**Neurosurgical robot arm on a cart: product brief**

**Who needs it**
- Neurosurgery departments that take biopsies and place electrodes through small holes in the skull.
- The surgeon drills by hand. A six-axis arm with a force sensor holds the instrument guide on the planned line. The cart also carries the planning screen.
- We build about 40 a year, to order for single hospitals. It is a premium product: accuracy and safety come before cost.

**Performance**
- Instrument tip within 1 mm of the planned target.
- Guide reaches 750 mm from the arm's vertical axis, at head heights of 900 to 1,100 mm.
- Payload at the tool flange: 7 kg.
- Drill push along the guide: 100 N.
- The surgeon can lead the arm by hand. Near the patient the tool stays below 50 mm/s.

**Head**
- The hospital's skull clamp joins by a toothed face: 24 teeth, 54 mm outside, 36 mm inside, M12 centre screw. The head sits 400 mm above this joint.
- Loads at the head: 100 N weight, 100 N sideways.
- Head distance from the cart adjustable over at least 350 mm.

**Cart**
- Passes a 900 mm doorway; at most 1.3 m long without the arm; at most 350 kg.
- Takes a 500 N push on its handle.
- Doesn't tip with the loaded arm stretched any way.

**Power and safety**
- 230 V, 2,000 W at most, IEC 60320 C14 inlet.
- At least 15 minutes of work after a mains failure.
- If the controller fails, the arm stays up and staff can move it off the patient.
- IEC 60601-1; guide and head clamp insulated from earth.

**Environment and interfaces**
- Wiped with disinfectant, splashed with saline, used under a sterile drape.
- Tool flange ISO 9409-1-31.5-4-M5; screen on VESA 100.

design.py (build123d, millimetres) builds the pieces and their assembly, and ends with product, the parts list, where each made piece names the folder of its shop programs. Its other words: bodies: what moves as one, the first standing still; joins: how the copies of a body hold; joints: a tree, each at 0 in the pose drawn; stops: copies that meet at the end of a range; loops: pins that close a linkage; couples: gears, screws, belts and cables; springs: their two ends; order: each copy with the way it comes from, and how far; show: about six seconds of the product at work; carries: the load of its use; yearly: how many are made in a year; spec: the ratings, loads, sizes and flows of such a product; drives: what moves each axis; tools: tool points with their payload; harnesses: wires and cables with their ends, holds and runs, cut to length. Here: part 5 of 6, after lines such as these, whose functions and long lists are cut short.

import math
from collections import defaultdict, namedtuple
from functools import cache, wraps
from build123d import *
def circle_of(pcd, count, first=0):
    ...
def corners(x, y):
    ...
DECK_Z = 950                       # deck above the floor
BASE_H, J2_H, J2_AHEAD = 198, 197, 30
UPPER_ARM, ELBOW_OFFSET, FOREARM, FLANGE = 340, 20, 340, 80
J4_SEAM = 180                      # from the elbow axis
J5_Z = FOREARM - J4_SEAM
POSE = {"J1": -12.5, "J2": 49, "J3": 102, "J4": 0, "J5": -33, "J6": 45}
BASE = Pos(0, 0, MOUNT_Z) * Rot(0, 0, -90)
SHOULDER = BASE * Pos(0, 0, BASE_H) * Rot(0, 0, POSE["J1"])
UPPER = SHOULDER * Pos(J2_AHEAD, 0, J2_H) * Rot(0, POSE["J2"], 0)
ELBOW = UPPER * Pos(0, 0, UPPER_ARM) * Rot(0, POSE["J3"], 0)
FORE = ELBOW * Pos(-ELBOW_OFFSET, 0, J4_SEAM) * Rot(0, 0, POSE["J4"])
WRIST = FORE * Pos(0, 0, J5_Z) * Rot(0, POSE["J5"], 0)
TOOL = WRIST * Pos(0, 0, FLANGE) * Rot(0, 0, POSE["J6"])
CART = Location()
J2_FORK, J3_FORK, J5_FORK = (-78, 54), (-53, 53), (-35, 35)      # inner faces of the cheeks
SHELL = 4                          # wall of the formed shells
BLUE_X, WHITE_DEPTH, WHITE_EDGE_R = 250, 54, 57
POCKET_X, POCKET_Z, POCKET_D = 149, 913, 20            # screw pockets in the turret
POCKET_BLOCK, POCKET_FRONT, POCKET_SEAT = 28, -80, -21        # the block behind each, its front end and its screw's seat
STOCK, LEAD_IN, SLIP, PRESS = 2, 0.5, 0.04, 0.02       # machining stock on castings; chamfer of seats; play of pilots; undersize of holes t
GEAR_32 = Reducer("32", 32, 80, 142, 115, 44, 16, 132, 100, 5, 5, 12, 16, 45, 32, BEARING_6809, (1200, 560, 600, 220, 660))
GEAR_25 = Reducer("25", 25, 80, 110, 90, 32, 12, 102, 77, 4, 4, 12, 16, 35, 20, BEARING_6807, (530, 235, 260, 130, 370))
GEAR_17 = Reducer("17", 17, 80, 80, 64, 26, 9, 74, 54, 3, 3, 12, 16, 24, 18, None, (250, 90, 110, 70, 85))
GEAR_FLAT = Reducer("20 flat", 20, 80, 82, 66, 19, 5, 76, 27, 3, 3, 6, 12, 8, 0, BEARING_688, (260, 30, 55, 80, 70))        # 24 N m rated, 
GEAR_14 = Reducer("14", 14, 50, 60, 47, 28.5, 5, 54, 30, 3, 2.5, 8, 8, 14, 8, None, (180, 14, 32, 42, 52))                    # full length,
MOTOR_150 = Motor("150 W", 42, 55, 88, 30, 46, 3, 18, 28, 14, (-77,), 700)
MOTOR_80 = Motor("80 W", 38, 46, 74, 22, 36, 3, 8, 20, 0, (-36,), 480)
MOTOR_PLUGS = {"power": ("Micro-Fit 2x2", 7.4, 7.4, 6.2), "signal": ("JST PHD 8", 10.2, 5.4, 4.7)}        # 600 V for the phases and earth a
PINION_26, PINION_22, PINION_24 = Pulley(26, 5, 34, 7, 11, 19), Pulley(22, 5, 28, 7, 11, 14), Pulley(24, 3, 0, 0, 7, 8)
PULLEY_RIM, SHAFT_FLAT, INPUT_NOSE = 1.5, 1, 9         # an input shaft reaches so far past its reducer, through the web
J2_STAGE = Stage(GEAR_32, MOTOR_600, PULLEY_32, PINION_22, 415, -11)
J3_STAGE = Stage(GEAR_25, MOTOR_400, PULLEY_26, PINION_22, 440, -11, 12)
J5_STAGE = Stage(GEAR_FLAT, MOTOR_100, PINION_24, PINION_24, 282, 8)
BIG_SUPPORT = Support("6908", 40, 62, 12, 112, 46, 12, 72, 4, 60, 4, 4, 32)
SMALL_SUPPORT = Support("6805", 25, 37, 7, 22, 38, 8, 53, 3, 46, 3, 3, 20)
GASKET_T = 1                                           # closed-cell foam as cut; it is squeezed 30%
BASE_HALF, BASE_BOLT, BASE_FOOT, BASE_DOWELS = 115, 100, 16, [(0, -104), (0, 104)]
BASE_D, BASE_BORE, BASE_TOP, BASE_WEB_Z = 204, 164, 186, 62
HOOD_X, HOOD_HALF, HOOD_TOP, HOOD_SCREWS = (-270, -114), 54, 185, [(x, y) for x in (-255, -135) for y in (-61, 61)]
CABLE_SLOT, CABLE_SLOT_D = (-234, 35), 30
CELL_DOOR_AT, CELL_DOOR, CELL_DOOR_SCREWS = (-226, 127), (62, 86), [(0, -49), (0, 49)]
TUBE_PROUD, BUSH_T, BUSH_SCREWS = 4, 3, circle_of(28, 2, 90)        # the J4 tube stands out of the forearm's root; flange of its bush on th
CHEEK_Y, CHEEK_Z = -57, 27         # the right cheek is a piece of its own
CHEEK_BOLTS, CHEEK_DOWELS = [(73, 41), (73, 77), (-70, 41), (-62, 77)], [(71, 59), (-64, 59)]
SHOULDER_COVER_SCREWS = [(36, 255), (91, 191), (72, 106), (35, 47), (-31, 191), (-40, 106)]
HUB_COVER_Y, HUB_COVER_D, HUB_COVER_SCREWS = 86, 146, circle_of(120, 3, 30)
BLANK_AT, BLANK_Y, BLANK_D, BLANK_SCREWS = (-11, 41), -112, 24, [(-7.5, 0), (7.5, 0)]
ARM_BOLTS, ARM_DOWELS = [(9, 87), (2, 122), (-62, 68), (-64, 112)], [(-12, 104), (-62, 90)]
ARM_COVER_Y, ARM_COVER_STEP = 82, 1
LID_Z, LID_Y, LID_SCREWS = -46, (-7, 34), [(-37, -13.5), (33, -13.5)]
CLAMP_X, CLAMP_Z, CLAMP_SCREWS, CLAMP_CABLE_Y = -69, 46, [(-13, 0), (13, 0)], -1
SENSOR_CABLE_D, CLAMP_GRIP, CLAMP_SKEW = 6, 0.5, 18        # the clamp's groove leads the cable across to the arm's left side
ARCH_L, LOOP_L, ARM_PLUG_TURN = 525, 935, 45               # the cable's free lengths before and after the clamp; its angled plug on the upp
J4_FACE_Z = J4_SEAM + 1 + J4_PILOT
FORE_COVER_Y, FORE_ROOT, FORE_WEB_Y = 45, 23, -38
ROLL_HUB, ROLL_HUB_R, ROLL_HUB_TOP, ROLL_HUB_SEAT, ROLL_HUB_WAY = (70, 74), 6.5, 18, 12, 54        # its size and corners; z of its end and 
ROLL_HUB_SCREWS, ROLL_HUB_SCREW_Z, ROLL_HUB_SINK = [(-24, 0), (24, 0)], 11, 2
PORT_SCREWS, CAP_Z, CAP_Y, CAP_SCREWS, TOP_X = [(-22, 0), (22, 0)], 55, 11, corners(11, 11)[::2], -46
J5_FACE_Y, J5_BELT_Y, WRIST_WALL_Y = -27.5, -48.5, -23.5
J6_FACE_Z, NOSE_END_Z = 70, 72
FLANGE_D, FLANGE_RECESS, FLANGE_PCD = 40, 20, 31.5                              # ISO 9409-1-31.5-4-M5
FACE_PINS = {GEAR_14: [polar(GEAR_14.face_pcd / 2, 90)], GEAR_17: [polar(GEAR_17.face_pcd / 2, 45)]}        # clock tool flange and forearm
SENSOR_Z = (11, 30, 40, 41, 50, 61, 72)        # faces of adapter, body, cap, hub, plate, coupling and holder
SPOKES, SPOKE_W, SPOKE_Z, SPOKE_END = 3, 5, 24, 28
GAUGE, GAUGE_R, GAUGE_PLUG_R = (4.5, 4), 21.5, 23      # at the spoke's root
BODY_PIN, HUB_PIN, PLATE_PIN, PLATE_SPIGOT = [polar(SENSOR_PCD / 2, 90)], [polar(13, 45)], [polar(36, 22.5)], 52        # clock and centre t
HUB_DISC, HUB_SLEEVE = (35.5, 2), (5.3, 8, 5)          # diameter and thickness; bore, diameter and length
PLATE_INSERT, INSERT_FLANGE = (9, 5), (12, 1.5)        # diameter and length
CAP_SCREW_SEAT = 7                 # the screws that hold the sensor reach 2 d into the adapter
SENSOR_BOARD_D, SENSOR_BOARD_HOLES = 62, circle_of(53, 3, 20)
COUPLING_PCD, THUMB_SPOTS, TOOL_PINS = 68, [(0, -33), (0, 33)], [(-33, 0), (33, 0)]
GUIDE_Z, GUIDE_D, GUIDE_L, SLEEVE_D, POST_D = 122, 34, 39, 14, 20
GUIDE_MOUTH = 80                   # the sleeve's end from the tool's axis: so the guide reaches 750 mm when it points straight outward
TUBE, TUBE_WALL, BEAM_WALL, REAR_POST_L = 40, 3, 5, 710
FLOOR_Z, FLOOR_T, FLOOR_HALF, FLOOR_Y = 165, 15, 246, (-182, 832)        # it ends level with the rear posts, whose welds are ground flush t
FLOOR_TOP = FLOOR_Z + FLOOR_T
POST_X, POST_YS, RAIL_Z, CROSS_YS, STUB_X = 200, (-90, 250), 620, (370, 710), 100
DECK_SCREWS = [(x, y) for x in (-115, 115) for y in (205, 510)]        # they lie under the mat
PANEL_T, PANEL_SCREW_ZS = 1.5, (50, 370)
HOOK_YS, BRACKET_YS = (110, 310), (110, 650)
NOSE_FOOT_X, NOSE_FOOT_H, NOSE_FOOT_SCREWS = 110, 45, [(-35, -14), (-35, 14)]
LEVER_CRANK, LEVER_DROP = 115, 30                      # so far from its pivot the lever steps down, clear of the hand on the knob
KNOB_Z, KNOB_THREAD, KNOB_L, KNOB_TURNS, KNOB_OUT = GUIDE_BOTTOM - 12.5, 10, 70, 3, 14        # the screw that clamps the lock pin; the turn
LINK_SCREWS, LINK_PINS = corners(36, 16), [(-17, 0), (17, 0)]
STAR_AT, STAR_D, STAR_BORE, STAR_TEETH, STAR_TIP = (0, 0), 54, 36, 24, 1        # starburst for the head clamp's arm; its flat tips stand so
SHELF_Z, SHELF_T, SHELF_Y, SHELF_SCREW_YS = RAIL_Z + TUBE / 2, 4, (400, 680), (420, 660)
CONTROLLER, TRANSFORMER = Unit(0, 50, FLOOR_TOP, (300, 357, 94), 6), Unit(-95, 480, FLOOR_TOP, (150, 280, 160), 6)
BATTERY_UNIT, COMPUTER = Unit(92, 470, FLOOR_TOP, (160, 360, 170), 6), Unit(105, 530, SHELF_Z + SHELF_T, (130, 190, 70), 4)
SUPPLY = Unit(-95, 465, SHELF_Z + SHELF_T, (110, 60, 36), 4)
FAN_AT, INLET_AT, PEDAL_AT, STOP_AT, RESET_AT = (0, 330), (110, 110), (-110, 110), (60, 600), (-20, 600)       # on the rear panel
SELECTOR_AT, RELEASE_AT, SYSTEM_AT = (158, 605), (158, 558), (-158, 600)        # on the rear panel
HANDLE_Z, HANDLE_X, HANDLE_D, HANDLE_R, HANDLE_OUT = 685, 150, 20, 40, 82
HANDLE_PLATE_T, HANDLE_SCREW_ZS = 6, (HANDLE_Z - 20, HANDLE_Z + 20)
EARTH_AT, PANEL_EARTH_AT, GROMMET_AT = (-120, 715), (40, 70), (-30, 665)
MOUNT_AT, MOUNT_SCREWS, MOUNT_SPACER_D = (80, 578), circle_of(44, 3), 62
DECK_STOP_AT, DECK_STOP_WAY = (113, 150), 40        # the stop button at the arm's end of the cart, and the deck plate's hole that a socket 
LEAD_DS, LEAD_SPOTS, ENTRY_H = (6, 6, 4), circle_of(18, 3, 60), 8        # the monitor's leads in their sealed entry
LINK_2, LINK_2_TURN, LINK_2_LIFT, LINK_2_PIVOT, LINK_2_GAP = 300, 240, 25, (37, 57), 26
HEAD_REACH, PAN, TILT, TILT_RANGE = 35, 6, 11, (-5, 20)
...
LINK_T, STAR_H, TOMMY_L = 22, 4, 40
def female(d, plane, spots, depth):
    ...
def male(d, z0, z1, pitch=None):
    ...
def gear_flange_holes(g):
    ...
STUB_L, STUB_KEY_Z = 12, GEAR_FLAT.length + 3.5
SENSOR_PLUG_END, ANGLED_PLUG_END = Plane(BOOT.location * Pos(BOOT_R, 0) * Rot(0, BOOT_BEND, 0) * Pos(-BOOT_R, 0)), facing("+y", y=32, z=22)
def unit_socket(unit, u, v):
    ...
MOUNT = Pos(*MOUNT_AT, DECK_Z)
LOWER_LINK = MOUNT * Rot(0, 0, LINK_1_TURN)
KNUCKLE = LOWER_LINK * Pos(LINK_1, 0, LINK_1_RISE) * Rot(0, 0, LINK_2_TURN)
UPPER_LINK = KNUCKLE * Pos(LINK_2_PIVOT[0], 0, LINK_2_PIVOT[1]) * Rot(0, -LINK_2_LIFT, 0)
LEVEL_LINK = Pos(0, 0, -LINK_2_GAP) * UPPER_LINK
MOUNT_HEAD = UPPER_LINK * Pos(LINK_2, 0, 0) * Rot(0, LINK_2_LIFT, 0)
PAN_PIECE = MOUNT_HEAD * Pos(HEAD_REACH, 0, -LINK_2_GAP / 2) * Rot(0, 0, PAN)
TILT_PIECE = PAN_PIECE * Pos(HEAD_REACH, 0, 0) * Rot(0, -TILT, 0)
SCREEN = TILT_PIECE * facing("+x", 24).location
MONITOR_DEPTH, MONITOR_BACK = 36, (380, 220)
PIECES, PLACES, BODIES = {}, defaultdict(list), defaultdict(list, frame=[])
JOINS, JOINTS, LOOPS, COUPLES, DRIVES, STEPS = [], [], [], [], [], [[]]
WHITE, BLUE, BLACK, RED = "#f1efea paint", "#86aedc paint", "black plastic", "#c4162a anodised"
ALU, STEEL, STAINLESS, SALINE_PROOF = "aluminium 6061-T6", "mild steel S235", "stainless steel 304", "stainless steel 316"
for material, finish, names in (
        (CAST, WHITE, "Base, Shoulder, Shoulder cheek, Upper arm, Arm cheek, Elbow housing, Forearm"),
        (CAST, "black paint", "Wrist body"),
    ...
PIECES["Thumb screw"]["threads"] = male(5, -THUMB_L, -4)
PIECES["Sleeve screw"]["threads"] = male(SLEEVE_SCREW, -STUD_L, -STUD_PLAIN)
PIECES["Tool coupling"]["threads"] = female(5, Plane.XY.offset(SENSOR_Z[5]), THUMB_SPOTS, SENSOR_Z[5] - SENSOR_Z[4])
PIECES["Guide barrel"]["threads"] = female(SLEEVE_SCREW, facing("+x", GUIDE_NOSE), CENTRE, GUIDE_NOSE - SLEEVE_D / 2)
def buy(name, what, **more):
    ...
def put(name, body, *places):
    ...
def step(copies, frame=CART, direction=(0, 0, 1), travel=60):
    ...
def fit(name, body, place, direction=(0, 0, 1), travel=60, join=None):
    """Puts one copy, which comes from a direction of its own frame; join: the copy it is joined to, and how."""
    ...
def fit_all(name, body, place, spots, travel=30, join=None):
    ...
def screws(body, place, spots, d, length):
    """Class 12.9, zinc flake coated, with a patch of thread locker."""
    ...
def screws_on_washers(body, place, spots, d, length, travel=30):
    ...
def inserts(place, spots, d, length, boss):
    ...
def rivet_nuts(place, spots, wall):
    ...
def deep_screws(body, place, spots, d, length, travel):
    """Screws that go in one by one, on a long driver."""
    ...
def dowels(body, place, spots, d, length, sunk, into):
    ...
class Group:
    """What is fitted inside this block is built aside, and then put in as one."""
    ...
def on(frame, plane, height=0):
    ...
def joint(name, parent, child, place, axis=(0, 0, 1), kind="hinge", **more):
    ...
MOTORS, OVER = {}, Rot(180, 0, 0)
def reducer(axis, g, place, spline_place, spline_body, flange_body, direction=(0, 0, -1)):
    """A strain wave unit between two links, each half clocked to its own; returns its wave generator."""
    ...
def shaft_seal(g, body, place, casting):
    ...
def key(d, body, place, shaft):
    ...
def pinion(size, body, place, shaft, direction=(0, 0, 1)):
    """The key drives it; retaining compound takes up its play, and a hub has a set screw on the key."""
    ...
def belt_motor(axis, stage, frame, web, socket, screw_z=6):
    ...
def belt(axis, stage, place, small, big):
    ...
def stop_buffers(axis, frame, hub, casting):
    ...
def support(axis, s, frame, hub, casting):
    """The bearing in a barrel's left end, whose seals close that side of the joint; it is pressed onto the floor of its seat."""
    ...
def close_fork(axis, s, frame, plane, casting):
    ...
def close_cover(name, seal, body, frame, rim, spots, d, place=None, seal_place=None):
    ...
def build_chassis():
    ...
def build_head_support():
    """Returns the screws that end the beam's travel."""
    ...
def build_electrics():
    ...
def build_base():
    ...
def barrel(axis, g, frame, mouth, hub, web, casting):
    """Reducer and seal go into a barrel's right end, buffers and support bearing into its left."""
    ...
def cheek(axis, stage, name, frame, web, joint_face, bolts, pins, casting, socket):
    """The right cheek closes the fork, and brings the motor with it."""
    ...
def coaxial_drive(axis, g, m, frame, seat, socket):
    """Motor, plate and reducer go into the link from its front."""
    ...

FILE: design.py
def build_links():
    with Group("upper arm", SHOULDER, (0, -1, 0), 220):
        fit("Upper arm", "upper arm", UPPER)
        barrel("J2", GEAR_32, UPPER, J2_MOUTH, J2_HUB, on(SHOULDER, J2_WEB), "Upper arm-1")
        fit(buy("Sensor socket", "M12 panel socket, 4 pins, M8x1 mount", finish=BLACK, grams=8, threads=male(8, 0, -7, 1) + male(12, 3, 10, 1)), "upper arm", on(UPPER, ARM_SOCKET_FACE))
    close_fork("J2", BIG_SUPPORT, SHOULDER, J2_JOURNAL, "Shoulder-1")
    cheek("J2", J2_STAGE, "Shoulder cheek", SHOULDER, J2_WEB, facing("-y", y=CHEEK_Y), CHEEK_BOLTS, CHEEK_DOWELS, "Shoulder-1", 90)
    with Group("elbow", UPPER, (0, -1, 0), 180):
        fit("Elbow housing", "elbow", ELBOW)
        barrel("J3", GEAR_25, ELBOW, J3_MOUTH, J3_HUB, on(UPPER, J3_WEB), "Elbow housing-1")
        coaxial_drive("J4", GEAR_17, MOTOR_150, ELBOW, J4_SEAT, 0)
        shaft_seal(GEAR_17, "elbow", ELBOW * Pos(-ELBOW_OFFSET, 0, J4_SEAM - 1), "Elbow housing-1")
    close_fork("J3", BIG_SUPPORT, UPPER, J3_JOURNAL, "Upper arm-1")
    cheek("J3", J3_STAGE, "Arm cheek", UPPER, J3_WEB, facing("-y", y=J3_FORK[0]), ARM_BOLTS, ARM_DOWELS, "Upper arm-1", 0)
    with Group("forearm hub", FORE, travel=140):
        hub = fit("Forearm hub", "forearm", FORE)
        dowels("forearm", on(FORE, facing("-z", z=J4_FACE_Z - J4_SEAM)), FACE_PINS[GEAR_17], 3, 8, 4, hub)
        tube = fit("Cable tube 12", "forearm", FORE * Pos(0, 0, ROLL_HUB_SEAT + TUBE_PROUD) * OVER, join=(hub, "glue"))
        fit("Tube mouth", "forearm", FORE * Pos(0, 0, ROLL_HUB_SEAT), join=(tube, "glue"))
    screws("forearm", FORE * Pos(0, 0, ROLL_HUB_SEAT), face_screws(GEAR_17), 3, 14)
    fit("Forearm", "forearm", FORE)
    for seat in root_sides(FORE_COVER_Y - ROLL_HUB_SINK):
        screws("forearm", on(FORE, seat), ROLL_HUB_SCREWS, 6, 16)
    small = belt_motor("J5", J5_STAGE, FORE, J5_WEB, 180, 5)
    with Group("wrist", WRIST, travel=120):
        fit("Wrist body", "wrist", WRIST)
        stop_buffers("J5", WRIST, J5_HUB, "Wrist body-1")
    gear = on(FORE, J5_SEAT, GEAR_FLAT.flange - GEAR_FLAT.length)
    shaft = reducer("J5", GEAR_FLAT, gear * Rot(0, 0, -360 / GEAR_FLAT.count), gear * Rot(0, 0, -POSE["J5"]), "wrist", "forearm", (0, 0, 1))
    screws("forearm", on(FORE, J5_SEAT, GEAR_FLAT.flange), gear_flange_holes(GEAR_FLAT), 3, 10)
    deep_screws("wrist", on(WRIST, facing("+y", y=WRIST_WALL_Y)), face_screws(GEAR_FLAT), 3, 10, 100)
    key(GEAR_FLAT.shaft, "J5 input", gear * Rot(0, 0, -360 / GEAR_FLAT.count) * Pos(0, 0, STUB_KEY_Z), shaft)
    belt("J5", J5_STAGE, on(FORE, J5_WEB, FORE_WEB_Y - J5_BELT_Y + 2), small, "Motor pulley 24-2")
    outer_face = gear * Pos(0, 0, J5_FACE_Y - J5_BELT_Y + PINION_24.width + 2 * PULLEY_RIM) * Rot(0, 0, -360 / GEAR_FLAT.count)
    pinion(PINION_24, "J5 input", outer_face * OVER, shaft, (0, 0, -1))        # rim outward: the belt runs between the two pulleys' rims
    coaxial_drive("J6", GEAR_14, MOTOR_80, WRIST, J6_SEAT, 90)        # its leads go first, down the groove and out through the empty bearing seat
    support("J5", SMALL_SUPPORT, WRIST, J5_HUB, "Wrist body-1")
    close_fork("J5", SMALL_SUPPORT, FORE, J5_JOURNAL, "Forearm-1")
    for face in NOSE_SCREW_FACES:
        fit(buy("Grease plug", "ISO4026 M4x4", finish="stainless steel"), "wrist", on(WRIST, face), travel=9)        # with thread sealant
    with Group("flange", TOOL, travel=40):
        fit("Tool flange", "tool", TOOL)
        dowels("tool", on(TOOL, facing("-z", z=J6_FACE_Z - FLANGE)), FACE_PINS[GEAR_14], 3, 8, 4, "Tool flange-1")
    screws("tool", TOOL * Pos(0, 0, -3), face_screws(GEAR_14), GEAR_14.face_screw, 12)


def close_arm():
    across = lambda frame, rim, y: frame * Pos(0, 2 * y + GASKET_T, 0) * rim.location        # the right side's gasket, on the left
    close_cover("Shoulder cover", "Shoulder gasket", "shoulder", SHOULDER, SHOULDER_RIM, SHOULDER_COVER_SCREWS, 4)
    close_cover("Hub cover", None, "shoulder", SHOULDER, HUB_RIM, HUB_COVER_SCREWS, 4)
    close_cover("Arm cover right", "Arm gasket", "upper arm", UPPER, *arm_rim(-1), 4)
    close_cover("Arm cover left", "Arm gasket", "upper arm", UPPER, *arm_rim(1), 4, seal_place=across(UPPER, arm_rim(-1)[0], ARM_COVER_Y))
    close_cover("Elbow lid", None, "elbow", ELBOW, LID_FACE, LID_SCREWS, 3)
    close_cover("Forearm cover", "Forearm gasket", "forearm", FORE, *fore_rim(-1), 3)
    close_cover("Forearm cover", "Forearm gasket", "forearm", FORE * Rot(0, 0, 180), *fore_rim(-1), 3)
    fit("Blanking cap", "shoulder", on(SHOULDER, BLANK_FACE))
    fit_all(buy("Tapping screw", "TAPPING 2.9x9.5"), "shoulder", on(SHOULDER, BLANK_FACE, 3.5), BLANK_SCREWS)
    for name, face, spots in (("Port plate", PORT_FACE, PORT_SCREWS), ("Socket cap", CAP_FACE, CAP_SCREWS)):
        fit(name, "forearm", on(FORE, face))
        screws("forearm", on(FORE, face, 3), spots, 3, 8)


SENSOR_BOARD, ARM_PLUG = TOOL * Pos(0, 0, SENSOR_Z[0] + 3), on(UPPER, ARM_SOCKET_FACE) * Rot(0, 0, ARM_PLUG_TURN)

def build_tool():
    level = lambda k, by=0: TOOL * Pos(0, 0, SENSOR_Z[k] + by)
    with Group("sensor adapter", TOOL, travel=40):
        fit("Sensor adapter", "tool", TOOL)
        dowels("tool", TOOL * OVER, [(FLANGE_PCD / 2, 0)], 5, 12, 7, "Sensor adapter-1")
    screws("tool", TOOL * Pos(0, 0, 5), circle_of(FLANGE_PCD, 4, 45), 5, 12)
    fit_all(buy("Board spacer", "round spacer 2.7 x 5 x 1.5", finish="brass", grams=0.2), "tool", level(0, 1.5), SENSOR_BOARD_HOLES)
    fit("Sensor board", "tool", SENSOR_BOARD)
    screws("tool", SENSOR_BOARD * Pos(0, 0, 1.6), SENSOR_BOARD_HOLES, 2.5, 8)
    dowels("tool", level(0), BODY_PIN, 4, 10, 5, "Sensor adapter-1")
    with Group("flexure", TOOL, travel=40):
        fit("Sensor body", "tool", TOOL)
        # The foils on opposite faces of a spoke make a full bridge; their links to the top foil's leads aren't drawn
        buy("Strain gauge", "foil strain gauge, two parallel grids 1 kilohm, matched to aluminium, with leads", finish="#c88a2e plastic", grams=0.02)
        half = (SENSOR_Z[1] - SPOKE_Z) / 2
        for side, out in ((0, half), (90, SPOKE_W / 2), (180, half), (270, SPOKE_W / 2)):
            for angle in SPOKE_ANGLES:
                foil = level(1, -half) * Rot(0, 0, angle) * Rot(side, 0, 0) * Pos(GAUGE_R, 0, out)
                copy = put("Strain gauge", "tool", foil)
                STEPS[-1].append({"put": copy, "path": [way(foil, 0, 0, 3), way(TOOL, 0, 0, -30 if side == 180 else 30)]})
                JOINS.append([*copy, "Sensor body-1", "glue"])
        dowels("tool", level(3, 2), HUB_PIN, 4, 10, 5.5, "Sensor body-1")
        fit("Sensor socket", "tool", on(TOOL, PLUG_FACE))
    fit("Sensor cap", "tool", TOOL)
    screws("tool", level(2, -CAP_SCREW_SEAT), SENSOR_SCREWS, 4, 30)
    with Group("sensor plate", TOOL, travel=40):
        bonded = (fit("Sensor plate", "tool", TOOL), "glue")        # epoxy
        insert = buy("Flanged insert M5", "flanged threaded insert M5, stainless, knurled, 9 x 6.5", finish="stainless steel", grams=3,
                     threads=female(5, Plane.XY.offset(INSERT_FLANGE[1]), CENTRE, PLATE_INSERT[1] + INSERT_FLANGE[1]))
        fit_all(insert, "tool", level(4, -PLATE_INSERT[1]) * OVER, COUPLING_SCREWS, join=bonded)
        fit_all(buy("Hub sleeve", "compression limiter 5.3 x 8 x 5, stainless", finish="stainless steel", grams=1), "tool", level(3, 2), HUB_SCREWS, join=bonded)
        fit("Hub disc", "tool", level(3, 2 + HUB_SLEEVE[2]), join=bonded)
    screws("tool", level(3, 2 + HUB_SLEEVE[2] + HUB_DISC[1]), HUB_SCREWS, 5, 16)        # these and the coupling's are tightened to 6 N m
    dowels("tool", level(4), PLATE_PIN, 4, 10, 5, "Sensor plate-1")
    fit("Tool coupling", "tool", TOOL)
    screws("tool", level(5, -6), COUPLING_SCREWS, 5, 12)
    dowels("tool", level(5), TOOL_PINS, 5, 12, 7, "Tool coupling-1")
    guide = TOOL * Pos(0, 0, GUIDE_Z) * Rot(0, -90, 0)
    with Group("guide", TOOL, travel=40):
        fit("Guide holder", "tool", TOOL)
        fit("Guide barrel", "tool", guide, (1, 0, 0), join=("Guide holder-1", "weld"))        # laser weld
    fit_all("Thumb screw", "tool", level(6), THUMB_SPOTS, 22)
    fit("Guide sleeve", "tool", guide * Pos(0, 0, GUIDE_L / 2), travel=GUIDE_L / 2 + GUIDE_MOUTH + 20)
    fit("Sleeve screw", "tool", TOOL * Pos(0, 0, GUIDE_Z + SLEEVE_D / 2 - 0.01 + STUD_L))
    nut = [{**male(12, 3.5, 10, 1)[0], "male": False}]
    fit(buy("Angled plug", "M12 angled cable plug, 4 pins, with coupling nut", finish=BLACK, grams=14, threads=nut), "upper arm", ARM_PLUG)
    fit(buy("Sensor plug", "M12 cable plug, 4 pins, with coupling nut", finish=BLACK, grams=12, threads=nut), "tool", on(TOOL, PLUG_FACE))
    fit("Cable clamp", "elbow", on(ELBOW, CLAMP_FACE))
    screws("elbow", on(ELBOW, CLAMP_FACE, 13), CLAMP_SCREWS, 5, 20)


def build_monitor():
    what = "gas spring monitor arm with friction pivots, 3 to 11 kg, VESA 100"
    parts = (("Mount post", "frame", MOUNT, "black paint", 600), ("Mount lower link", "lower link", LOWER_LINK, "chrome", 750), ("Mount knuckle", "knuckle", KNUCKLE, "black paint", 300),
             ("Mount upper link", "upper link", UPPER_LINK, "chrome", 800), ("Mount level link", "level link", LEVEL_LINK, "black paint", 250),
             ("Mount head", "mount head", MOUNT_HEAD, "black paint", 200), ("Mount pan", "pan", PAN_PIECE, "black paint", 120), ("Mount plate", "monitor", TILT_PIECE, "black paint", 280))
    step([put(buy(name, what, finish=finish, grams=grams), body, place)[0] for name, body, place, finish, grams in parts])
    PIECES["Mount post"]["threads"] = female(6, facing("-z"), flipped(MOUNT_SCREWS), 13)
    deep_screws("frame", Pos(*MOUNT_AT, DECK_PLATE_Z) * OVER, flipped(MOUNT_SCREWS), 6, 20, 120)
    # The swivel has no stop of its own and the lift goes lower; robot, deck and leads end their ranges
    for name, parent, child, axis, limits in (("swing", 0, 1, (0, 0, 1), [-120, 60]), ("swivel", 1, 2, (0, 0, 1), [-120, 22]), ("lift", 2, 3, (0, -1, 0), [-28, 15]),
                                             ("pan", 5, 6, (0, 0, 1), [-90, 90]), ("tilt", 6, 7, (0, -1, 0), [end - TILT for end in TILT_RANGE])):
        joint(name, parts[parent][1], parts[child][1], parts[child][2], axis, range=limits, holds_by=[f"{parts[k][0]}-1" for k in (parent, child)])
    joint("level link", "knuckle", "level link", LEVEL_LINK, (0, -1, 0))
    joint("mount head", "upper link", "mount head", MOUNT_HEAD, (0, -1, 0))
    LOOPS.append({"between": ["level link", "mount head"], "at": at(MOUNT_HEAD, 0, 0, -LINK_2_GAP), "axis": way(MOUNT_HEAD, 0, 1, 0)})
    what = "23 inch touch monitor 230 V 25 W"
    step(put(buy("Monitor", what, finish=BLACK, grams=3200, threads=female(4, facing("-z"), VESA, 10)), "monitor", SCREEN)
         + put(buy("Screen", what, finish="#3a2c2a plastic", grams=600), "monitor", SCREEN), SCREEN)
    screws("monitor", SCREEN * Pos(0, 0, -3) * OVER, VESA, 4, 10)


FLOOR_EARTH, PANEL_EARTH, LUG_Z = Pos(*EARTH_AT, FLOOR_TOP), PANEL.location * Pos(PANEL_EARTH_AT) * OVER * Rot(0, 0, -90), 5.3


def earth_stud(place, wall, length):
    """A toothed washer bites the masked metal; the lugs lie between two nuts."""
    fit(buy(f"Earth stud M5x{length}", f"ISO4762 M5x{length}", finish="stainless steel"), "frame", place * Pos(0, 0, -wall) * OVER, travel=length + 4)
    fit(buy("Toothed lock washer", "toothed lock washer DIN 6798 A 5.3", finish="zinc steel", grams=0.3), "frame", place, travel=20)
    for z in (0.6, LUG_Z + 1.6):
        fit(buy("Earth nut", "ISO4032 M5"), "frame", place * Pos(0, 0, z), travel=20)


STOP_BUTTON = "emergency stop button 22 mm, two break contacts, 24 V, IP65"


def panel_part(name, what, finish, place, wall, d=22):
    fit(buy(name, what, finish=finish, grams=40, threads=male(d, 0, -12, 1)), "frame", place)
    fit(buy(f"Panel nut M{d}", f"panel nut M{d}x1", finish="zinc steel", grams=d // 6, threads=[{**male(d, 0, 4, 1)[0], "male": False}]), "frame", place * Pos(0, 0, -wall) * OVER)


def close_cart():
    for foot in NOSE_FEET:
        rivet_nuts(on(foot, NOSE_FOOT_FACE), CENTRE, fit("Nose foot", "frame", foot))
        screws("frame", foot * Pos(0, 0, 3), NOSE_FOOT_SCREWS, 5, 12)
    with Group("nose", CART, (0, -1, 0), 400):
        fit("Nose shell", "frame", CART)
        for place in POCKETS:
            fit("Screw pocket", "frame", place, (-1, 0, 0), 60, ("Nose shell-1", "glue"))        # solvent cement
    for foot in NOSE_FEET:
        screws_on_washers("frame", on(foot, NOSE_FOOT_FACE, SHELL + 0.2), CENTRE, 5, 16)        # the formed wall is 0.2 thicker here
    screws_on_washers("frame", facing("-y", y=POCKET_SEAT).location, [(-POCKET_X, POCKET_Z), (POCKET_X, POCKET_Z)], 5, 55, 130)
    link = on(CART, BEAM_END, END_PLATE_T)
    with Group("end plate", link, travel=100):
        fit("End plate", "beam", BEAM_END.location)
        for face in (link, BEAM_END.location * OVER):
            dowels("beam", face, LINK_PINS, 6, 16, 8, "End plate-1")
    screws("beam", on(CART, BEAM_END, END_SCREW_SEAT), END_SCREWS, 6, 30)
    flush, sunk = buy("Countersunk screw M6x30", "ISO10642 M6x30", finish="stainless steel", material=SALINE_PROOF), (FLUSH_SINK - 2.24 * 6) / 2        # A4-80
    fit("Head link", "beam", link)
    fit_all(flush, "beam", link * Pos(0, 0, LINK_T - sunk), LINK_SCREWS, 40)
    # The head clamp and its arm are accessories; the screw is parked in its thread
    fit(buy("Tommy screw", f"tommy screw M12x{TOMMY_L} with collar, stainless A4, its thread dry-film coated against galling", finish="stainless steel", grams=160, threads=male(12, 0, -TOMMY_L)), "beam", link * Pos(*STAR_AT, TOMMY_L + 3))
    fit("Lever grip", "lever", LEVER_PIVOT.location * Pos(0, LEVER_DROP), (-1, 0, 0), 80, ("Lock lever-1", "glue"))
    fit(buy("Lock knob", f"star knob 40 mm with stainless cone-point screw M{KNOB_THREAD}x{KNOB_L}", finish=BLACK, grams=60, threads=male(KNOB_THREAD, 0, -KNOB_L)), "knob", KNOB.location, travel=KNOB_L + 50)
    with Group("deck", path=[(0, 120, 0), (0, 0, 650)]):
        fit("Deck shell", "frame", CART)
        for place in (DECK_SEAM.location, on(CART, DECK_SEAM, GASKET_T) * Rot(0, 180, 0)):
            JOINS.append([*step(put("Seam gasket", "frame", place), CART, (0, -1, 0)), "Deck shell-1", "glue"])
    fit_all(buy("Countersunk screw M4x10", "ISO10642 M4x10"), "frame", Pos(0, 0, DECK_Z - 0.12), DECK_SCREWS)
    panel_part("Stop button", STOP_BUTTON, "red plastic", Pos(*DECK_STOP_AT, DECK_Z), SHELL)
    STEPS[-1][-1] = {"put": STEPS[-1][-1]["put"], "path": [(0, 0, -110), (250, 0, 0)]}        # its nut comes in from the open side
    fit(buy("Grommet", "rubber grommet with a raised collar, for a 44 mm hole", finish="black rubber", material="rubber", grams=14), "frame", Pos(*GROMMET_AT, DECK_Z), join=("Deck shell-1", "snap"))
    fit("Mount spacer", "frame", Pos(*MOUNT_AT, DECK_Z - SHELL))        # silicone fills the gap round it
    build_monitor()
    outside = on(CART, PANEL, PANEL_T)
    with Group("rear panel", CART, (0, 1, 0)):
        fit("Rear panel", "frame", PANEL.location)
        earth_stud(PANEL_EARTH, PANEL_T, 16)
        fit("Handle plate", "frame", outside)
        fit("Handle", "frame", outside * Pos(0, HANDLE_Z, HANDLE_PLATE_T))
        screws("frame", PANEL.location * OVER, flipped(HANDLE_ENDS), 8, 20)
        fit(buy("Fan", "fan 120 mm 24 V 3 W", finish=BLACK, grams=160), "frame", PANEL.location * Pos(FAN_AT), (0, 0, -1))
        screws("frame", outside * Pos(FAN_AT), FAN_SCREWS, 4, 30)
        fit_all(buy("Nut M4", "ISO4032 M4"), "frame", PANEL.location * Pos(*FAN_AT, -25) * OVER, FAN_SCREWS)
        fit(buy("Mains inlet", "IEC 60320 C14 inlet with cord lock, 10 A two-pole breaker switch and medical filter, 250 V", finish=BLACK, grams=130), "frame", outside * Pos(INLET_AT))
        screws("frame", outside * Pos(*INLET_AT, 3), INLET_SCREWS, 3, 10)
        fit_all(buy("Nut M3", "ISO4032 M3"), "frame", PANEL.location * Pos(INLET_AT) * OVER, INLET_SCREWS)
        for name, what, finish, spot in (("Stop button", STOP_BUTTON, "red plastic", STOP_AT),
                                         ("Reset button", "push button 22 mm, one changeover contact, 24 V", "blue plastic", RESET_AT),
                                         ("Brake selector", "key switch 22 mm, off and six positions, key comes out at off only, 24 V 2 A", "chrome", SELECTOR_AT),
                                         ("Release button", "push button 22 mm with full shroud, spring return, one make contact, 24 V 2 A", "yellow plastic", RELEASE_AT),
                                         ("System switch", "latching push button 22 mm, one make contact, 24 V", "green plastic", SYSTEM_AT)):
            panel_part(name, what, finish, outside * Pos(spot), PANEL_T)
        panel_part("Pedal socket", "push-pull socket for the foot pedal, 8 pins", "chrome", outside * Pos(PEDAL_AT), PANEL_T, 16)
    screws("frame", outside, PANEL_SCREWS, 5, 12)
    screws_on_washers("frame", outside * Pos(0, 0, HANDLE_PLATE_T), HANDLE_SCREWS, 5, 20)
    mat = fit(buy("Mat", "desk mat 3 mm, cloth on rubber", finish="black rubber", material="rubber", grams=330), "frame", CART, travel=100, join=("Deck shell-1", "rests"))
    fit(buy("Lead seal", "slit sealing insert 36 mm for three leads, IP54", finish="black rubber", material="rubber", grams=12), "frame", Pos(*GROMMET_AT, DECK_Z), travel=20, join=("Grommet-1", "press"))
    for side, name in ((1, "Side shell left"), (-1, "Side shell right")):
        hand = name.split()[-1]
        seal = buy(f"Side seal {hand}", f"self-adhesive EPDM T-profile 24 x 6 with sealing lip, 1.5 m, for the {hand} seam", finish="dark grey plastic", material="rubber EPDM", grams=100)
        JOINS.append([fit(seal, "frame", CART, (side, 0, 0), join=("Nose shell-1", "glue")), "Deck shell-1", "glue"])
        with Group(name.lower(), path=[(0, 0, 22), (side * 200, 0, 0)]):
            shell = fit(name, "frame", Plane((side * (BLUE_X + 1), 0, 0), (0, side, 0), (side, 0, 0)).location)
            for bracket, ys, z in (("Shell hook", HOOK_YS, SHELF_Z), ("Shell bracket", BRACKET_YS, FLOOR_TOP)):
                for y in ys:
                    copy = fit(bracket, "frame", Pos(side * SHELL_INSIDE_X, y, z) * Rot(0, 0, 90 - 90 * side), (-1, 0, 0), join=(shell, "glue"))        # elastic adhesive
                    if bracket == "Shell bracket":
                        rivet_nuts(Pos(side * BRACKET_SCREW_X, y, z) * OVER, CENTRE, copy)
        screws("frame", Pos(0, 0, FLOOR_Z) * OVER, [(side * BRACKET_SCREW_X, -y) for y in BRACKET_YS], 5, 25)
    for name, (x, y, angle), grams in (("Keyboard", KEYBOARD_AT, 260), ("Mouse", MOUSE_AT, 100)):
        fit(buy(name, f"wireless {name.lower()}", finish="white plastic", grams=grams), "frame", Pos(x, y, DECK_Z + MAT_T) * Rot(0, 0, angle), travel=30, join=(mat, "rests"))


build_chassis()
BEAM_STOPS = build_head_support()
build_electrics()
earth_stud(FLOOR_EARTH, FLOOR_T, 30)
dowels("frame", BASE, BASE_DOWELS[:1], 8, 20, 12, "Reference plate-1")
fit(buy("Diamond pin", "diamond locating pin 8 m6 x 20, hardened", finish="steel", grams=7), "frame", BASE * Pos(*BASE_DOWELS[1], -12), join=("Reference plate-1", "press"))
with Group("arm", travel=260):
    build_base()
    build_links()
    close_arm()
    with Group("motor hood", travel=125):
        fit("Motor hood", "frame", BASE)
        inserts(on(BASE, CELL_DOOR_FACE), CELL_DOOR_SCREWS, 3, 4, "Motor hood-1")
        fit("Cell door", "frame", on(BASE, CELL_DOOR_FACE))
        screws("frame", on(BASE, CELL_DOOR_FACE, PANEL_T), CELL_DOOR_SCREWS, 3, 6)
    screws("frame", BASE * Pos(0, 0, BASE_WEB_Z + STOCK + 3), HOOD_SCREWS, 4, 10)
deep_screws("frame", BASE * Pos(0, 0, BASE_FOOT), corners(BASE_BOLT, BASE_BOLT), 10, 35, 100)
build_tool()
close_cart()

# ================================================================ wiring; only the sensor cable and the monitor leads show
# Rails:
#   230 V 9 A     inlet with 10 A breaker -> Mains -> isolation transformer 2 kVA -> Battery mains -> battery unit; earth on the studs of floor plate and rear panel
#   230 V 7.5 A   battery unit -> controller, computer, monitor and 24 V supply; it bridges 20 minutes of work, and the system switch turns all its outlets off
#   200 V         controller's six servo stages -> Motor cable -> Arm, Wrist -> motors; phases and earth have sockets and plugs of their own
#   24 V 2 A      controller's brake outputs -> Signal cable -> backup board's diodes -> Arm, Wrist -> six spring-applied brakes, and back to that board's common return
#   5 V 1 A       controller -> Signal cable -> Arm, Wrist -> six encoders, and through Sensor cable to the force sensor; each answers on a pair
#   3.6 V 0.3 mA  backup board's two cells -> Arm, Wrist -> six encoders, and back on their 0 V, which meet on that board
#   24 V 2.5 A    supply -> safety board (two 1 A fuses) -> stop buttons, reset button, pedal socket and fan; and -> Brake release -> backup board's diodes
# Any stop button drops K1 and K2 of the safety board. Their contacts open the controller's two stop inputs: it halts the arm, lets the brakes fall in, and cuts the
# servo stages only when these hold. The pedal's two contacts each close one of its enable inputs, and its watchdog stops the arm if the Network falls silent.
# With the controller dead, the release button lifts the one brake that the selector names, while a second person holds the arm and leads it away.
# The selector turns only with its key, which is drawn during work. The release and the cells need neither the Signal cable nor the controller to close their circuits.
# The pedal is an accessory that plugs into the rear panel and stands by the surgeon; its hood carries the third stop button of the chain
HARNESSES = []
UP, DOWN, ACROSS = (0, 0, 1), (0, 0, -1), (1, 0, 0)


def led(frame, *spots):
    return [at(frame, *spot) for spot in spots]


def tied(*via):
    return {"via": via, "cover": "ties"}


def end(copy, by, place, **more):
    return {"on": copy, "by": by, "at": at(place, 0, 0, 0), "out": way(place, *UP), "row": way(place, *ACROSS), **more}


def cups(copy, place, spots, by="solder"):
    """Contacts at the back of a socket or button."""
    return end(copy, by, place, pins={str(k): at(place, *spot) for k, spot in enumerate(spots, 1)})


def on_unit(name, unit, by, u, v, **more):
    return end(f"{name}-1", by, Pos(unit_socket(unit, u, v)), **more)


def lead(name, kind, d, first, last, way_there, after="@rear panel", holds=None, **more):
    """A ready-made cable between two sockets."""
    HARNESSES.append({"name": name, "after": after, "ends": {"a": first, "b": last}, "holds": holds or {}, "runs": [["a", *way_there, "b"]],
                      "cables": [{"kind": kind, "d": d, "from": "a", "to": "b", **more}]})


SENSOR_NETS = (("+5V", "brown"), ("GND", "blue"), ("RS485_A", "white"), ("RS485_B", "black"))
M12_CUPS = corners(1.4, 1.4)
# The boards' sockets, pin by pin; no two on the safety board are alike.
COMMON = {"RETURN": "BRAKE-", "0V": "GND"}
SOURCES = {"RETURN": ("release.7", "signal.2", "signal.16", "signal.30"), "0V": ("signal.4", "signal.25")}        # where the two common returns go on to
BACKUP_PINS = {"J1": [(axis, core) for axis in POSE for core in ("DRIVE", "BRAKE", "FREE", "RETURN")] + [(source, "RETURN") for source in SOURCES["RETURN"]],
               "J2": [(axis, core) for axis in POSE for core in ("BAT", "0V")] + [(source, "0V") for source in SOURCES["0V"]]}
BACKUP_PLUGS = {"brakes": "J1", "cells": "J2"}
SAFETY_NETS = {"J1": "+24V GND", "J2": "RAIL REAR1 GND REAR2", "J3": "CHARGE PULSE CHECK0", "J4": "RAIL COIL4 COIL5 GND DECK1 HOLD1 DECK2 HOLD2 -", "J5": "RAIL GND",
               "J6": "STOP1A STOP1B STOP2A STOP2B ENABLE1A ENABLE1B ENABLE2A ENABLE2B", "J7": "REAR1 DECK1 REAR2 DECK2 -", "J8": "RELEASE GND -"}


def gauge_nets(spoke):
    return f"+2V5 P{2 * spoke} N{2 * spoke} P{2 * spoke + 1} N{2 * spoke + 1} GND"


PHASES = {"J1": (20, 4.1), "J2": (20, 3.5), "J3": (22, 2.4), "J4": (24, 1.3), "J5": (26, 0.9), "J6": (26, 0.7)}        # AWG; rated amps, three times that for seconds
INLINE = {"power": "Micro-Fit 2x2", "signal": "DF11 8"}
GLAND_LEADS = circle_of(6.5, 9) + [(-1, 0), (1, 0)]


def net_of(axis, core):
    return COMMON.get(core, f"{axis}_{core}")


def on_backup(*pin):
    return next(f"{plug}.{BACKUP_PINS[ref].index(pin) + 1}" for plug, ref in BACKUP_PLUGS.items() if pin in BACKUP_PINS[ref])


# Where a motor's pin lies at the base, at the plug pairs in the upper arm, at the motor's own plugs, and in its gland.
def at_base(axis, kind, pin):
    core = {1: "BRAKE", 2: "RETURN", 4: "0V", 5: "BAT"}.get(pin)
    if kind == "signal" and core:
        return on_backup(axis, core)
    return f"{kind}.{(4 if kind == 'power' else 7) * (int(axis[1]) - 1) + pin}"


def at_link(axis, kind, pin):
    return f"link_{kind}.{(4 if kind == 'power' else 8) * (int(axis[1]) - 4) + pin}"


def at_motor(axis, kind, pin):
    return f"{axis}_{kind}.{pin}"


def at_gland(_, kind, pin):
    return f"gland.{pin + 4 * (kind == 'signal')}"


def data_pair(harness, *cores):
    """Cores are net, from, to and colour; the served screen takes a spare pin at each end."""
    harness["cables"].append({"kind": "2x0.08 screened twisted pair torsion robot cable", "d": 1.6, "from": cores[0][1].split(".")[0], "to": cores[0][2].split(".")[0],
                              "cores": [[net, first.split(".")[1], last.split(".")[1], colour, 0] for net, first, last, colour in cores]})


def motor_wires(harness, axis, source, target):
    """Every earth is AWG18: 0.06 ohm from the base to J6, with its plugs."""
    size, amps = PHASES[axis]
    leads = {"power": (("U", size, "red", amps), ("V", size, "white", amps), ("W", size, "black", amps), ("PE", 18, "green-yellow", 0)),
             "signal": (("BRAKE", 26, "yellow", 0.35), ("RETURN", 26, "grey", 0.35), ("5V", 28, "brown", 0.1), ("0V", 28, "blue", 0.1), ("BAT", 28, "pink", 0))}
    harness["wires"] += [[net_of(axis, net), source(axis, kind, pin), target(axis, kind, pin), f"AWG{awg} {colour} flex PTFE 600 V", load]
                         for kind in leads for pin, (net, awg, colour, load) in enumerate(leads[kind], 1)]
    data_pair(harness, *[(f"{axis}_DATA{pole}", source(axis, "signal", pin), target(axis, "signal", pin), colour) for pole, pin, colour in (("+", 6, "orange"), ("-", 7, "violet"))])


def arm_harness(name, ends, ties, *runs):
    castings = ((BASE, "Base"), (SHOULDER, "Shoulder"), (UPPER, "Upper arm"), (ELBOW, "Elbow housing"), (FORE, "Forearm"))
    holds = {tie: {"tie": f"{casting}-1", "at": at(frame, *TIES[tie].at), "along": way(frame, *TIES[tie].along)} for tie in ties.split() for frame, casting in castings if frame is TIES[tie].frame}
    HARNESSES.append({"name": name, "after": "@flange", "ends": ends, "holds": holds, "runs": runs, "wires": [], "cables": []})
    return HARNESSES[-1]


def motor_plugs(*axes):
    return {f"{axis}_{kind}": end(copy, plug[0], place, fitted_in_place=True) for axis in axes for (kind, plug), (copy, place) in zip(MOTOR_PLUGS.items(), MOTORS[axis])}


def plug_pairs(name, body, first, second, kinds, *places):
    """Loose pairs between two harnesses; returns the ends of each."""
    return [{f"{name}_{kind}": {"by": by, "body": body, "at": at(place, 0, 0, 0), "out": way(place, 0, 0, side), "row": way(place, *ACROSS), "mates": f"{other}.{name}_{kind}", "fitted_in_place": name != "J4" and side > 0}
             for (kind, by), place in zip(kinds.items(), places)} for side, other in ((1, second), (-1, first))]


def wire_arm():
    """The wires lie loose and greased in each hollow joint. At the ends of J1 and J4 they twist 1130 and 1210 degrees a metre of their way on the axis; the pairs bear 1250, the wires 2000 and more.
    The plug pairs lie behind the left arm cover, the elbow lid and the left forearm cover."""
    link = plug_pairs("link", "upper arm", "Arm", "Wrist", {"power": "Micro-Fit 2x6", "signal": "DF11 24"}, *[on(UPPER, facing("-z", x, 76, 205)) for x in (-14, -42)])
    roll = plug_pairs("J4", "elbow", "Wrist", "J4 leads", INLINE, *[on(ELBOW, facing("-z", 30, y, -12)) for y in (-2, 22)])
    flange = plug_pairs("J6", "forearm", "Wrist", "J6 leads", INLINE, *[on(FORE, facing("-y", x, 10, 64)) for x in (-28, -16)])
    inlets = {kind: cups(f"Base {kind} socket-1", on(BASE, behind(SOCKET_FACES[kind], 14)), [(pitch * u, pitch * v) for u in range(-half, half + 1) for v in range(-half, half + 1)][:count])
              for kind, pitch, half, count in (("power", 5, 2, 24), ("signal", 3, 3, 49))}
    arm = arm_harness("Arm", {**inlets, **motor_plugs("J1", "J2", "J3"), **link[0],
                              **{plug: {"board": "Backup board-1", "ref": ref, "fitted_in_place": True} for plug, ref in BACKUP_PLUGS.items()},
                              "release": cups("Release socket-1", on(BASE, behind(RELEASE_FACE, 9)), circle_of(5.5, 7)),
                              "sensor": cups("Sensor socket-1", on(UPPER, behind(ARM_SOCKET_FACE, 7)), M12_CUPS, "lead")}, "socket base neck cheek waist",
                      ["power", 70, *led(BASE, (-234, 22, 24)), "socket", 144, "base"],
                      ["signal", 70, *led(BASE, (-236, -26, 24), (-235, -9, 20)), "socket"],
                      ["release", 60, *led(BASE, (-243, -12, 20)), "socket"],
                      tied("socket", 105, *led(BASE, (-236, 10, 24), (*CABLE_SLOT, 56)), "slot"),
                      ["slot", 90, *led(BASE, (-234, 16, 132)), "J1_power"],
                      ["slot", 115, *led(BASE, (-232, 14, 154)), "J1_signal"],
                      ["slot", 85, *led(BASE, (-236, 36, 114), (-241, 16, 116)), "brakes"],
                      ["slot", 85, *led(BASE, (-231, 36, 112), (-220, 16, 114)), "cells"],
                      ["base", 238, *led(BASE, (-22, 0, 8), (0, 0, 32)), "neck"],
                      ["neck", 130, *led(SHOULDER, (12, 8, 10), (52, 26, 28)), "J2_power"],
                      ["neck", 145, *led(SHOULDER, (12, 12, 10), (52, 48, 30)), "J2_signal"],
                      tied("neck", 198, *led(SHOULDER, (4, 22, 14), (36, 72, 30), (44, 80, 70)), "cheek"),
                      ["cheek", 250, *led(SHOULDER, (40, 86, 140), (33, 88, 172), (J2_AHEAD, 66, J2_H)), *led(UPPER, (0, 34, 0), (-8, 10, 30)), "waist"],
                      ["waist", 65, *led(UPPER, (-22, 18, 120)), "J3_power"],
                      ["waist", 80, *led(UPPER, (-22, 28, 120)), "J3_signal"],
                      ["waist", 125, *led(UPPER, (-44, -4, 126), (-64, -30, 152)), "sensor"],
                      ["waist", 140, *led(UPPER, (-14, 34, 130), (-14, 70, 165)), "link_power"],
                      ["waist", 150, *led(UPPER, (-18, 38, 128), (-34, 72, 160)), "link_signal"])
    arm["holds"]["slot"] = {"at": at(BASE, *CABLE_SLOT, 88), "along": UP}
    wrist = arm_harness("Wrist", {**link[1], **roll[0], **flange[0], **motor_plugs("J5")}, "arm elbow roll forearm",
                        ["link_power", 55, "arm"], ["link_signal", 65, "arm"],
                        ["arm", 160, *led(UPPER, (-3, 84, 318), (0, 65, UPPER_ARM)), *led(ELBOW, (0, 34, 0)), "elbow"],
                        ["elbow", 60, *led(ELBOW, (16, 6, -42)), "J4_power"], ["elbow", 65, *led(ELBOW, (16, 19, -42)), "J4_signal"],
                        ["elbow", 60, *led(ELBOW, (-9, 7, -46)), "roll"],
                        ["roll", 280, *led(ELBOW, (-ELBOW_OFFSET, 0, 50)), *led(FORE, (0, 0, 16), (-12, -6, 34)), "forearm"],
                        ["forearm", 24, "J6_power"], ["forearm", 28, "J6_signal"],
                        ["forearm", 85, *led(FORE, (-15, -6, 80), (4, 12, 94)), "J5_power"], ["forearm", 105, *led(FORE, (-15, -4, 80), (2, 28, 94)), "J5_signal"])
    for axis in POSE:
        motor_wires(arm, axis, at_base, at_motor if axis < "J4" else at_link)
        arm["wires"] += [[f"{axis}_{net}", source, on_backup(axis, net), f"AWG26 {colour} PTFE", 0.35]
                         for net, source, colour in (("DRIVE", f"signal.{7 * int(axis[1]) - 6}", "yellow"), ("FREE", f"release.{axis[1]}", "orange"))]
        if axis >= "J4":
            motor_wires(wrist, axis, at_link, at_motor)
    arm["wires"] += [[COMMON[core], source, on_backup(source, core), f"AWG24 {colour} PTFE", amps] for core, colour, amps in (("RETURN", "grey", 0.7), ("0V", "blue", 0.3)) for source in SOURCES[core]]
    sensor = [(net, f"signal.{42 + pin}", f"sensor.{pin}", colour) for pin, (net, colour) in enumerate(SENSOR_NETS, 1)]
    arm["wires"] += [[*wire[:3], f"AWG26 {wire[3]} flex PTFE 600 V", 0.1] for wire in sensor[:2]]
    data_pair(arm, *sensor[2:])
    glands = {axis: {"gland": cups(*MOTORS[axis][0], GLAND_LEADS, "lead")} for axis in ("J4", "J6")}
    leads = arm_harness("J4 leads", {**glands["J4"], **roll[1]}, "", ["gland", 60, *led(ELBOW, (24, 4, 66)), "fork", 44, "J4_power"], ["fork", 48, "J4_signal"])
    leads["holds"]["fork"] = {"at": at(ELBOW, 30, 10, 36), "along": way(ELBOW, *DOWN)}
    motor_wires(leads, "J4", at_motor, at_gland)
    leads = arm_harness("J6 leads", {**glands["J6"], **flange[1]}, "wrist", ["J6_power", 23, "wrist"], ["J6_signal", 26, "wrist"],
                        ["wrist", 130, *led(FORE, (-19, 50, 90), (-10, 53, 118), (0, 53, 146), (0, 42, J5_Z)), "gland"])
    motor_wires(leads, "J6", at_motor, at_gland)


def wire_sensor():
    HARNESSES.append({"name": "Sensor link", "after": "@flexure", "runs": [["socket", 21, "board"]],
                      "ends": {"socket": cups("Sensor socket-2", on(TOOL, behind(PLUG_FACE, 7)), M12_CUPS, "lead"), "board": {"board": "Sensor board-1", "ref": "J1"}},
                      "wires": [[net, f"socket.{pin}", f"board.{pin}", f"AWG30 {colour} PTFE", 0.1] for pin, (net, colour) in enumerate(SENSOR_NETS, 1)]})
    for k, angle in enumerate(SPOKE_ANGLES):
        spoke, nets = TOOL * Rot(0, 0, angle), zip(gauge_nets(k).split(), ("red", "green", "white", "orange", "yellow", "black"))
        HARNESSES.append({"name": f"Gauge {k + 1}", "after": "@flexure", "runs": [["gauge", 21, *led(spoke, (20, 10, 31)), "board"]],
                          "ends": {"gauge": end(f"Strain gauge-{k + 1}", "lead", on(spoke, facing("+y", GAUGE_R, 1, SENSOR_Z[1] + 0.7)), pitch=0.8),
                                   "board": {"board": "Sensor board-1", "ref": f"J{k + 2}", "keyed": "each lead reaches only its own socket"}},
                          "wires": [[net, f"gauge.{pin}", f"board.{pin}", f"AWG32 {colour} PTFE", 0.01] for pin, (net, colour) in enumerate(nets, 1)]})
    plugs = (end("Sensor socket-1", "M12 4", on(ARM_PLUG, ANGLED_PLUG_END), drawn="Angled plug-1"),
             end("Sensor socket-2", "M12 4", on(on(TOOL, PLUG_FACE), SENSOR_PLUG_END), drawn="Sensor plug-1"))
    arch = [(-96, -39, 1308), (-128, -37, 1293), (-162, -63, 1299), (-187, -100, 1321), (-196, -140, 1350), (-193, -180, 1379), (-181, -221, 1405),
            (-161, -263, 1423), (-133, -304, 1425), (-101, -337, 1407)]
    loop = [(-66, -396, 1319), (-46, -424, 1267), (-29, -442, 1210), (-23, -451, 1149), (-26, -456, 1087), (-37, -459, 1026), (-60, -462, 968),
            (-95, -468, 917), (-145, -478, 881), (-204, -492, 869), (-259, -511, 889), (-294, -528, 937), (-295, -541, 997), (-263, -546, 1049)]
    groove = on(ELBOW, CLAMP_FACE) * CLAMP_GROOVE
    clamp = {"by": "Cable clamp-1", "at": at(groove, 0, 0, (SENSOR_CABLE_D - CLAMP_GRIP) / 2), "along": way(groove, 0, -1, 0), "after": "Cable clamp-1"}
    # The controller keeps J4 and J6 together within the 310 degrees of twist that the loop bears (it would draw tight with both at one end),
    # and the plug away from the forearm with J5 near an end; ranges can't depend on each other
    lead("Sensor cable", "4x0.34 screened robot cable, dark blue", SENSOR_CABLE_D, *plugs, [ARCH_L, *arch, "clamp", LOOP_L, *loop], "Sensor plug-1", {"clamp": clamp},
         cores=[[net, str(pin), str(pin), colour, 0.1] for pin, (net, colour) in enumerate(SENSOR_NETS, 1)])


def on_tube(copy, spot, along):
    return {"tie": {"tie": copy, "at": spot, "along": along}}

def behind_panel(spot, depth):
    return PANEL.location * Pos(*spot, -depth) * OVER


STUB_FRONT, POST_SIDE = CROSS_YS[0] - TUBE / 2 - 3.5, POST_X - TUBE / 2 - 3.5


def wire_power():
    studs = {name: {"on": f"Earth stud M5x{length}-1", "by": "ring M5", "at": at(place, 0, 0, LUG_Z), "out": way(place, *ACROSS), "row": way(place, *UP)}
             for name, place, length in (("stud", FLOOR_EARTH, 30), ("panel", PANEL_EARTH, 16))}
    HARNESSES.append({"name": "Mains", "after": "@rear panel",
                      "ends": {"inlet": cups("Mains inlet-1", behind_panel(INLET_AT, 45), [(-14, 0), (14, 0), (0, 0)], "spade 6.3"), **studs,
                               "transformer": on_unit("Transformer", TRANSFORMER, "pluggable 5.08 3", -15, 115)},
                      "holds": {"fork": {"at": (-110, 700, 290), "along": (0, -1, 0)}},
                      "runs": [["inlet", 75, "fork", 185, (-110, 645, 380), "transformer"], ["fork", 150, (-80, 680, 230), "stud"], ["fork", 185, (-70, 770, 315), "panel"]],
                      "wires": [["L", "inlet.1", "transformer.1", "1.5 mm2 brown", 8.7], ["N", "inlet.2", "transformer.2", "1.5 mm2 blue", 8.7],
                                ["PE", "inlet.3", "stud.1", "1.5 mm2 green-yellow"], *(["PE", "stud.1", far, "1.5 mm2 green-yellow"] for far in ("transformer.3", "panel.1"))]})
    lead("Controller mains", "3x1 mains cable", 6.5, on_unit("Battery unit", BATTERY_UNIT, "C13", -40, -160), on_unit("Controller", CONTROLLER, "C13", 20, 155), [230, (40, 265, 440)], amps=6.5)
    lead("Battery mains", "3x1 mains cable", 6.5, on_unit("Transformer", TRANSFORMER, "C13", 25, -110), on_unit("Battery unit", BATTERY_UNIT, "C13", -25, -110), [205, (0, 365, 445)], amps=8.7)
    lead("Computer mains", "3x0.75 mains cable", 6, on_unit("Battery unit", BATTERY_UNIT, "C13", 30, -20), on_unit("Computer", COMPUTER, "C13", 35, 60),
         [370, (112, 400, 500), (100, 342, 600), "tie", 425, (125, 345, 800), (140, 450, 860), (140, 560, 830)], holds=on_tube("Deck post-2", (STUB_X, STUB_FRONT, 720), UP), amps=0.6)
    lead("Supply mains", "3x0.75 mains cable", 6, on_unit("Battery unit", BATTERY_UNIT, "C13", -30, 110), on_unit("Power supply", SUPPLY, "C13", -35, 0),
         [580, (20, 590, 470), (-85, 545, 500), (-102, 400, 525), (-100, 342, 605), "tie", 265, (-125, 345, 765), (-135, 410, 800)], holds=on_tube("Deck post-1", (-STUB_X, STUB_FRONT, 700), UP), amps=0.3)
    for name, kind, what, side, amps in (("Motor cable", "power", "24-core screened motor cable", 1, 4.1), ("Signal cable", "signal", "49-core screened cable", -1, 0.7)):
        lead(name, what, 16, end(f"Base {kind} socket-1", "M40", on(BASE, SOCKET_FACES[kind], 18)), on_unit("Controller", CONTROLLER, "M40", side * 105, 110, keyed=f"as the base's {kind} socket"),
             [535, *[(side * x, y, z) for x, y, z in ((238, 218, 752), (256, 195, 660), (220, 172, 555), (135, 160, 450))]], amps=amps)
    lead("Network", "Cat6 cable", 5.5, on_unit("Computer", COMPUTER, "RJ45", 45, -70), on_unit("Controller", CONTROLLER, "RJ45", 130, 160),
         [470, (150, 410, 780), (152, 320, 690), (160, 275, 600), "tie", 185], holds=on_tube("Post-4", (POST_SIDE, POST_YS[1], 460), DOWN))


def wire_monitor():
    """The three leads hang from the monitor, lie in a loop on the deck and go down through its sealed entry."""
    for k, (name, kind, length, plug, source, below) in enumerate((
            ("Monitor mains", "3x0.75 mains cable", 865, "C13", on_unit("Battery unit", BATTERY_UNIT, "C13", 30, 110), [315, (10, 715, 850), (80, 740, 770), "tie", 395, (102, 736, 600), (115, 690, 505), (126, 615, 475)]),
            ("Video", "black HDMI cable", 805, "HDMI", on_unit("Computer", COMPUTER, "HDMI", -40, 70), [260]),
            ("Touch", "black USB cable", 770, "USB-B", on_unit("Computer", COMPUTER, "USB-A", -45, 35), [265]))):
        x, y = shifted(LEAD_SPOTS, GROMMET_AT)[k]
        loop = [(-238, 395 + 14 * k, 1020), (-246 + 4 * k, 460 + 12 * k, 955), (-266 + 16 * k, 590, 930 + 3 * k), (-252 + 16 * k, 715 - 12 * k, 945), (-190 + 4 * k, 785 - 18 * k, 965),
                (-100, 765 - 18 * k, 995), (x - 20, y + 25, 1000)]
        holds = {"seal": {"by": "Lead seal-1", "at": (x, y, DECK_Z + 2), "along": DOWN, "after": "Lead seal-1"},
                 **(on_tube("Deck post-4", (STUB_X, CROSS_YS[1] + TUBE / 2 + 3.5, 700), DOWN) if "tie" in below else {})}
        lead(name, kind, LEAD_DS[k], end("Monitor-1", plug, on(SCREEN, facing("-y", 55 - 28 * k, -MONITOR_BACK[1] / 2, 10))), source, [length, *loop, "seal", *below], "Mat-1", holds)


def button(name, place, contacts):
    return cups(name, place, circle_of(14, contacts), "ferrule")


def braided(*via):
    return {"via": via, "cover": "braid"}


def wire_safety():
    colours = "red black yellow orange white grey violet blue".split()
    ties = {"Pedal": on_tube("Cross rail-2", (0, CROSS_YS[1] + TUBE / 2 + 3.5, RAIL_Z), ACROSS), "Safety outputs": on_tube("Post-2", (-POST_SIDE, POST_YS[1], 460), DOWN),
            "Deck stop": on_tube("Deck post-2", (STUB_X - TUBE / 2 - 3, CROSS_YS[0], 790), UP)}
    for name, ref, far, via in (
            ("Safety supply", "J1", on_unit("Power supply", SUPPLY, "JST VH 2", 20, 0), [175, (-110, 510, 730)]),
            ("Rear stop", "J2", button("Stop button-2", behind_panel(STOP_AT, 45), 4), [175, (-65, 665, 745)]),
            ("Reset", "J3", button("Reset button-1", behind_panel(RESET_AT, 45), 3), [175, (-10, 670, 745)]),
            ("Pedal", "J4", cups("Pedal socket-1", behind_panel(PEDAL_AT, 18), circle_of(8, 8)), [220, (-90, 695, 690), "tie", 435, (80, 745, 560), (100, 760, 330)]),
            ("Fan", "J5", cups("Fan-1", behind_panel((FAN_AT[0] + 56, FAN_AT[1] + 40), 25), [(0, -1), (0, 1)], "lead"), [310, (-142, 695, 700), (-130, 755, 655)]),
            ("Safety outputs", "J6", on_unit("Controller", CONTROLLER, "pluggable 3.81 8", -65, 160), [550, (-35, 515, 720), (-35, 380, 680), (-110, 300, 600), "tie", 230]),
            ("Deck stop", "J7", button("Stop button-1", Pos(*DECK_STOP_AT, DECK_Z - 45) * OVER, 4), [400, (-35, 620, 735), (10, 500, 750), (60, 400, 745), "tie", 295, (82, 320, 850), (105, 200, 850)])):
        HARNESSES.append({"name": name, "after": "@rear panel", "ends": {"board": {"board": "Safety board-1", "ref": ref}, "far": far}, "holds": ties.get(name, {}), "runs": [braided("board", *via, "far")],
                          "wires": [[net, f"board.{pin}", f"far.{pin}", f"AWG{20 if ref == 'J1' else 22} {colours[pin - 1]}", 0.6 if ref == "J1" else 0.15]
                                    for pin, net in enumerate(SAFETY_NETS[ref].split(), 1) if net != "-"]})
    HARNESSES.append({"name": "Brake release", "after": "@rear panel",
                      "ends": {"board": {"board": "Safety board-1", "ref": "J8"}, "button": button("Release button-1", behind_panel(RELEASE_AT, 45), 2),
                               "selector": button("Brake selector-1", behind_panel(SELECTOR_AT, 45), 7), "plug": end("Release socket-1", "M12 8", on(BASE, RELEASE_FACE, 6))},
                      "holds": {"rear": on_tube("Deck post-3", (-STUB_X - TUBE / 2 - 3.5, CROSS_YS[1] - 10, 830), DOWN)["tie"], "front": on_tube("Deck post-1", (TUBE / 2 + 3.5 - STUB_X, CROSS_YS[0], 850), UP)["tie"]},
                      "runs": [braided("plug", 125, (-45, 355, 795), "front", 430, (-85, 420, 905), (-120, 650, 895), "rear"), braided("board", 355, (-112, 590, 830), (-122, 660, 890), "rear"),
                               ["rear", 105, "selector"], ["rear", 145, "button"]],
                      "wires": [["RELEASE", "board.1", "button.1", "AWG22 red", 0.35], ["CHOSEN", "button.2", "selector.7", "AWG24 yellow", 0.35], ["GND", "board.2", "plug.7", "AWG22 black", 0.35],
                                *[[f"{axis}_FREE", f"selector.{axis[1]}", f"plug.{axis[1]}", f"AWG24 {colour}", 0.35] for axis, colour in zip(POSE, colours[2:])]]})
    HARNESSES.append({"name": "System switch", "after": "@rear panel", "holds": on_tube("Deck post-4", (STUB_X + TUBE / 2 + 2.5, CROSS_YS[1], 710), DOWN),
                      "ends": {"switch": button("System switch-1", behind_panel(SYSTEM_AT, 45), 2), "unit": on_unit("Battery unit", BATTERY_UNIT, "pluggable 3.81 2", 60, 160)},
                      "runs": [braided("switch", 85, "tie", 400, (128, 742, 630), (142, 700, 500), "unit")],
                      "wires": [[net, f"switch.{pin}", f"unit.{pin}", f"AWG22 {colours[pin - 1]}", 0.02] for pin, net in enumerate(("REMOTE+", "REMOTE-"), 1)]})


wire_arm()
wire_sensor()
wire_power()
wire_monitor()
wire_safety()

if __name__ == "__main__":
    assembly = Compound(children=[
        *[place * make_floor_plate() for place in PLACES["Floor plate"]],  # Floor plate
        *[place * make_post() for place in PLACES["Post"]],  # Post
        *[place * make_rear_post() for place in PLACES["Rear post"]],  # Rear post
        *[place * make_front_rail() for place in PLACES["Front rail"]],  # Front rail
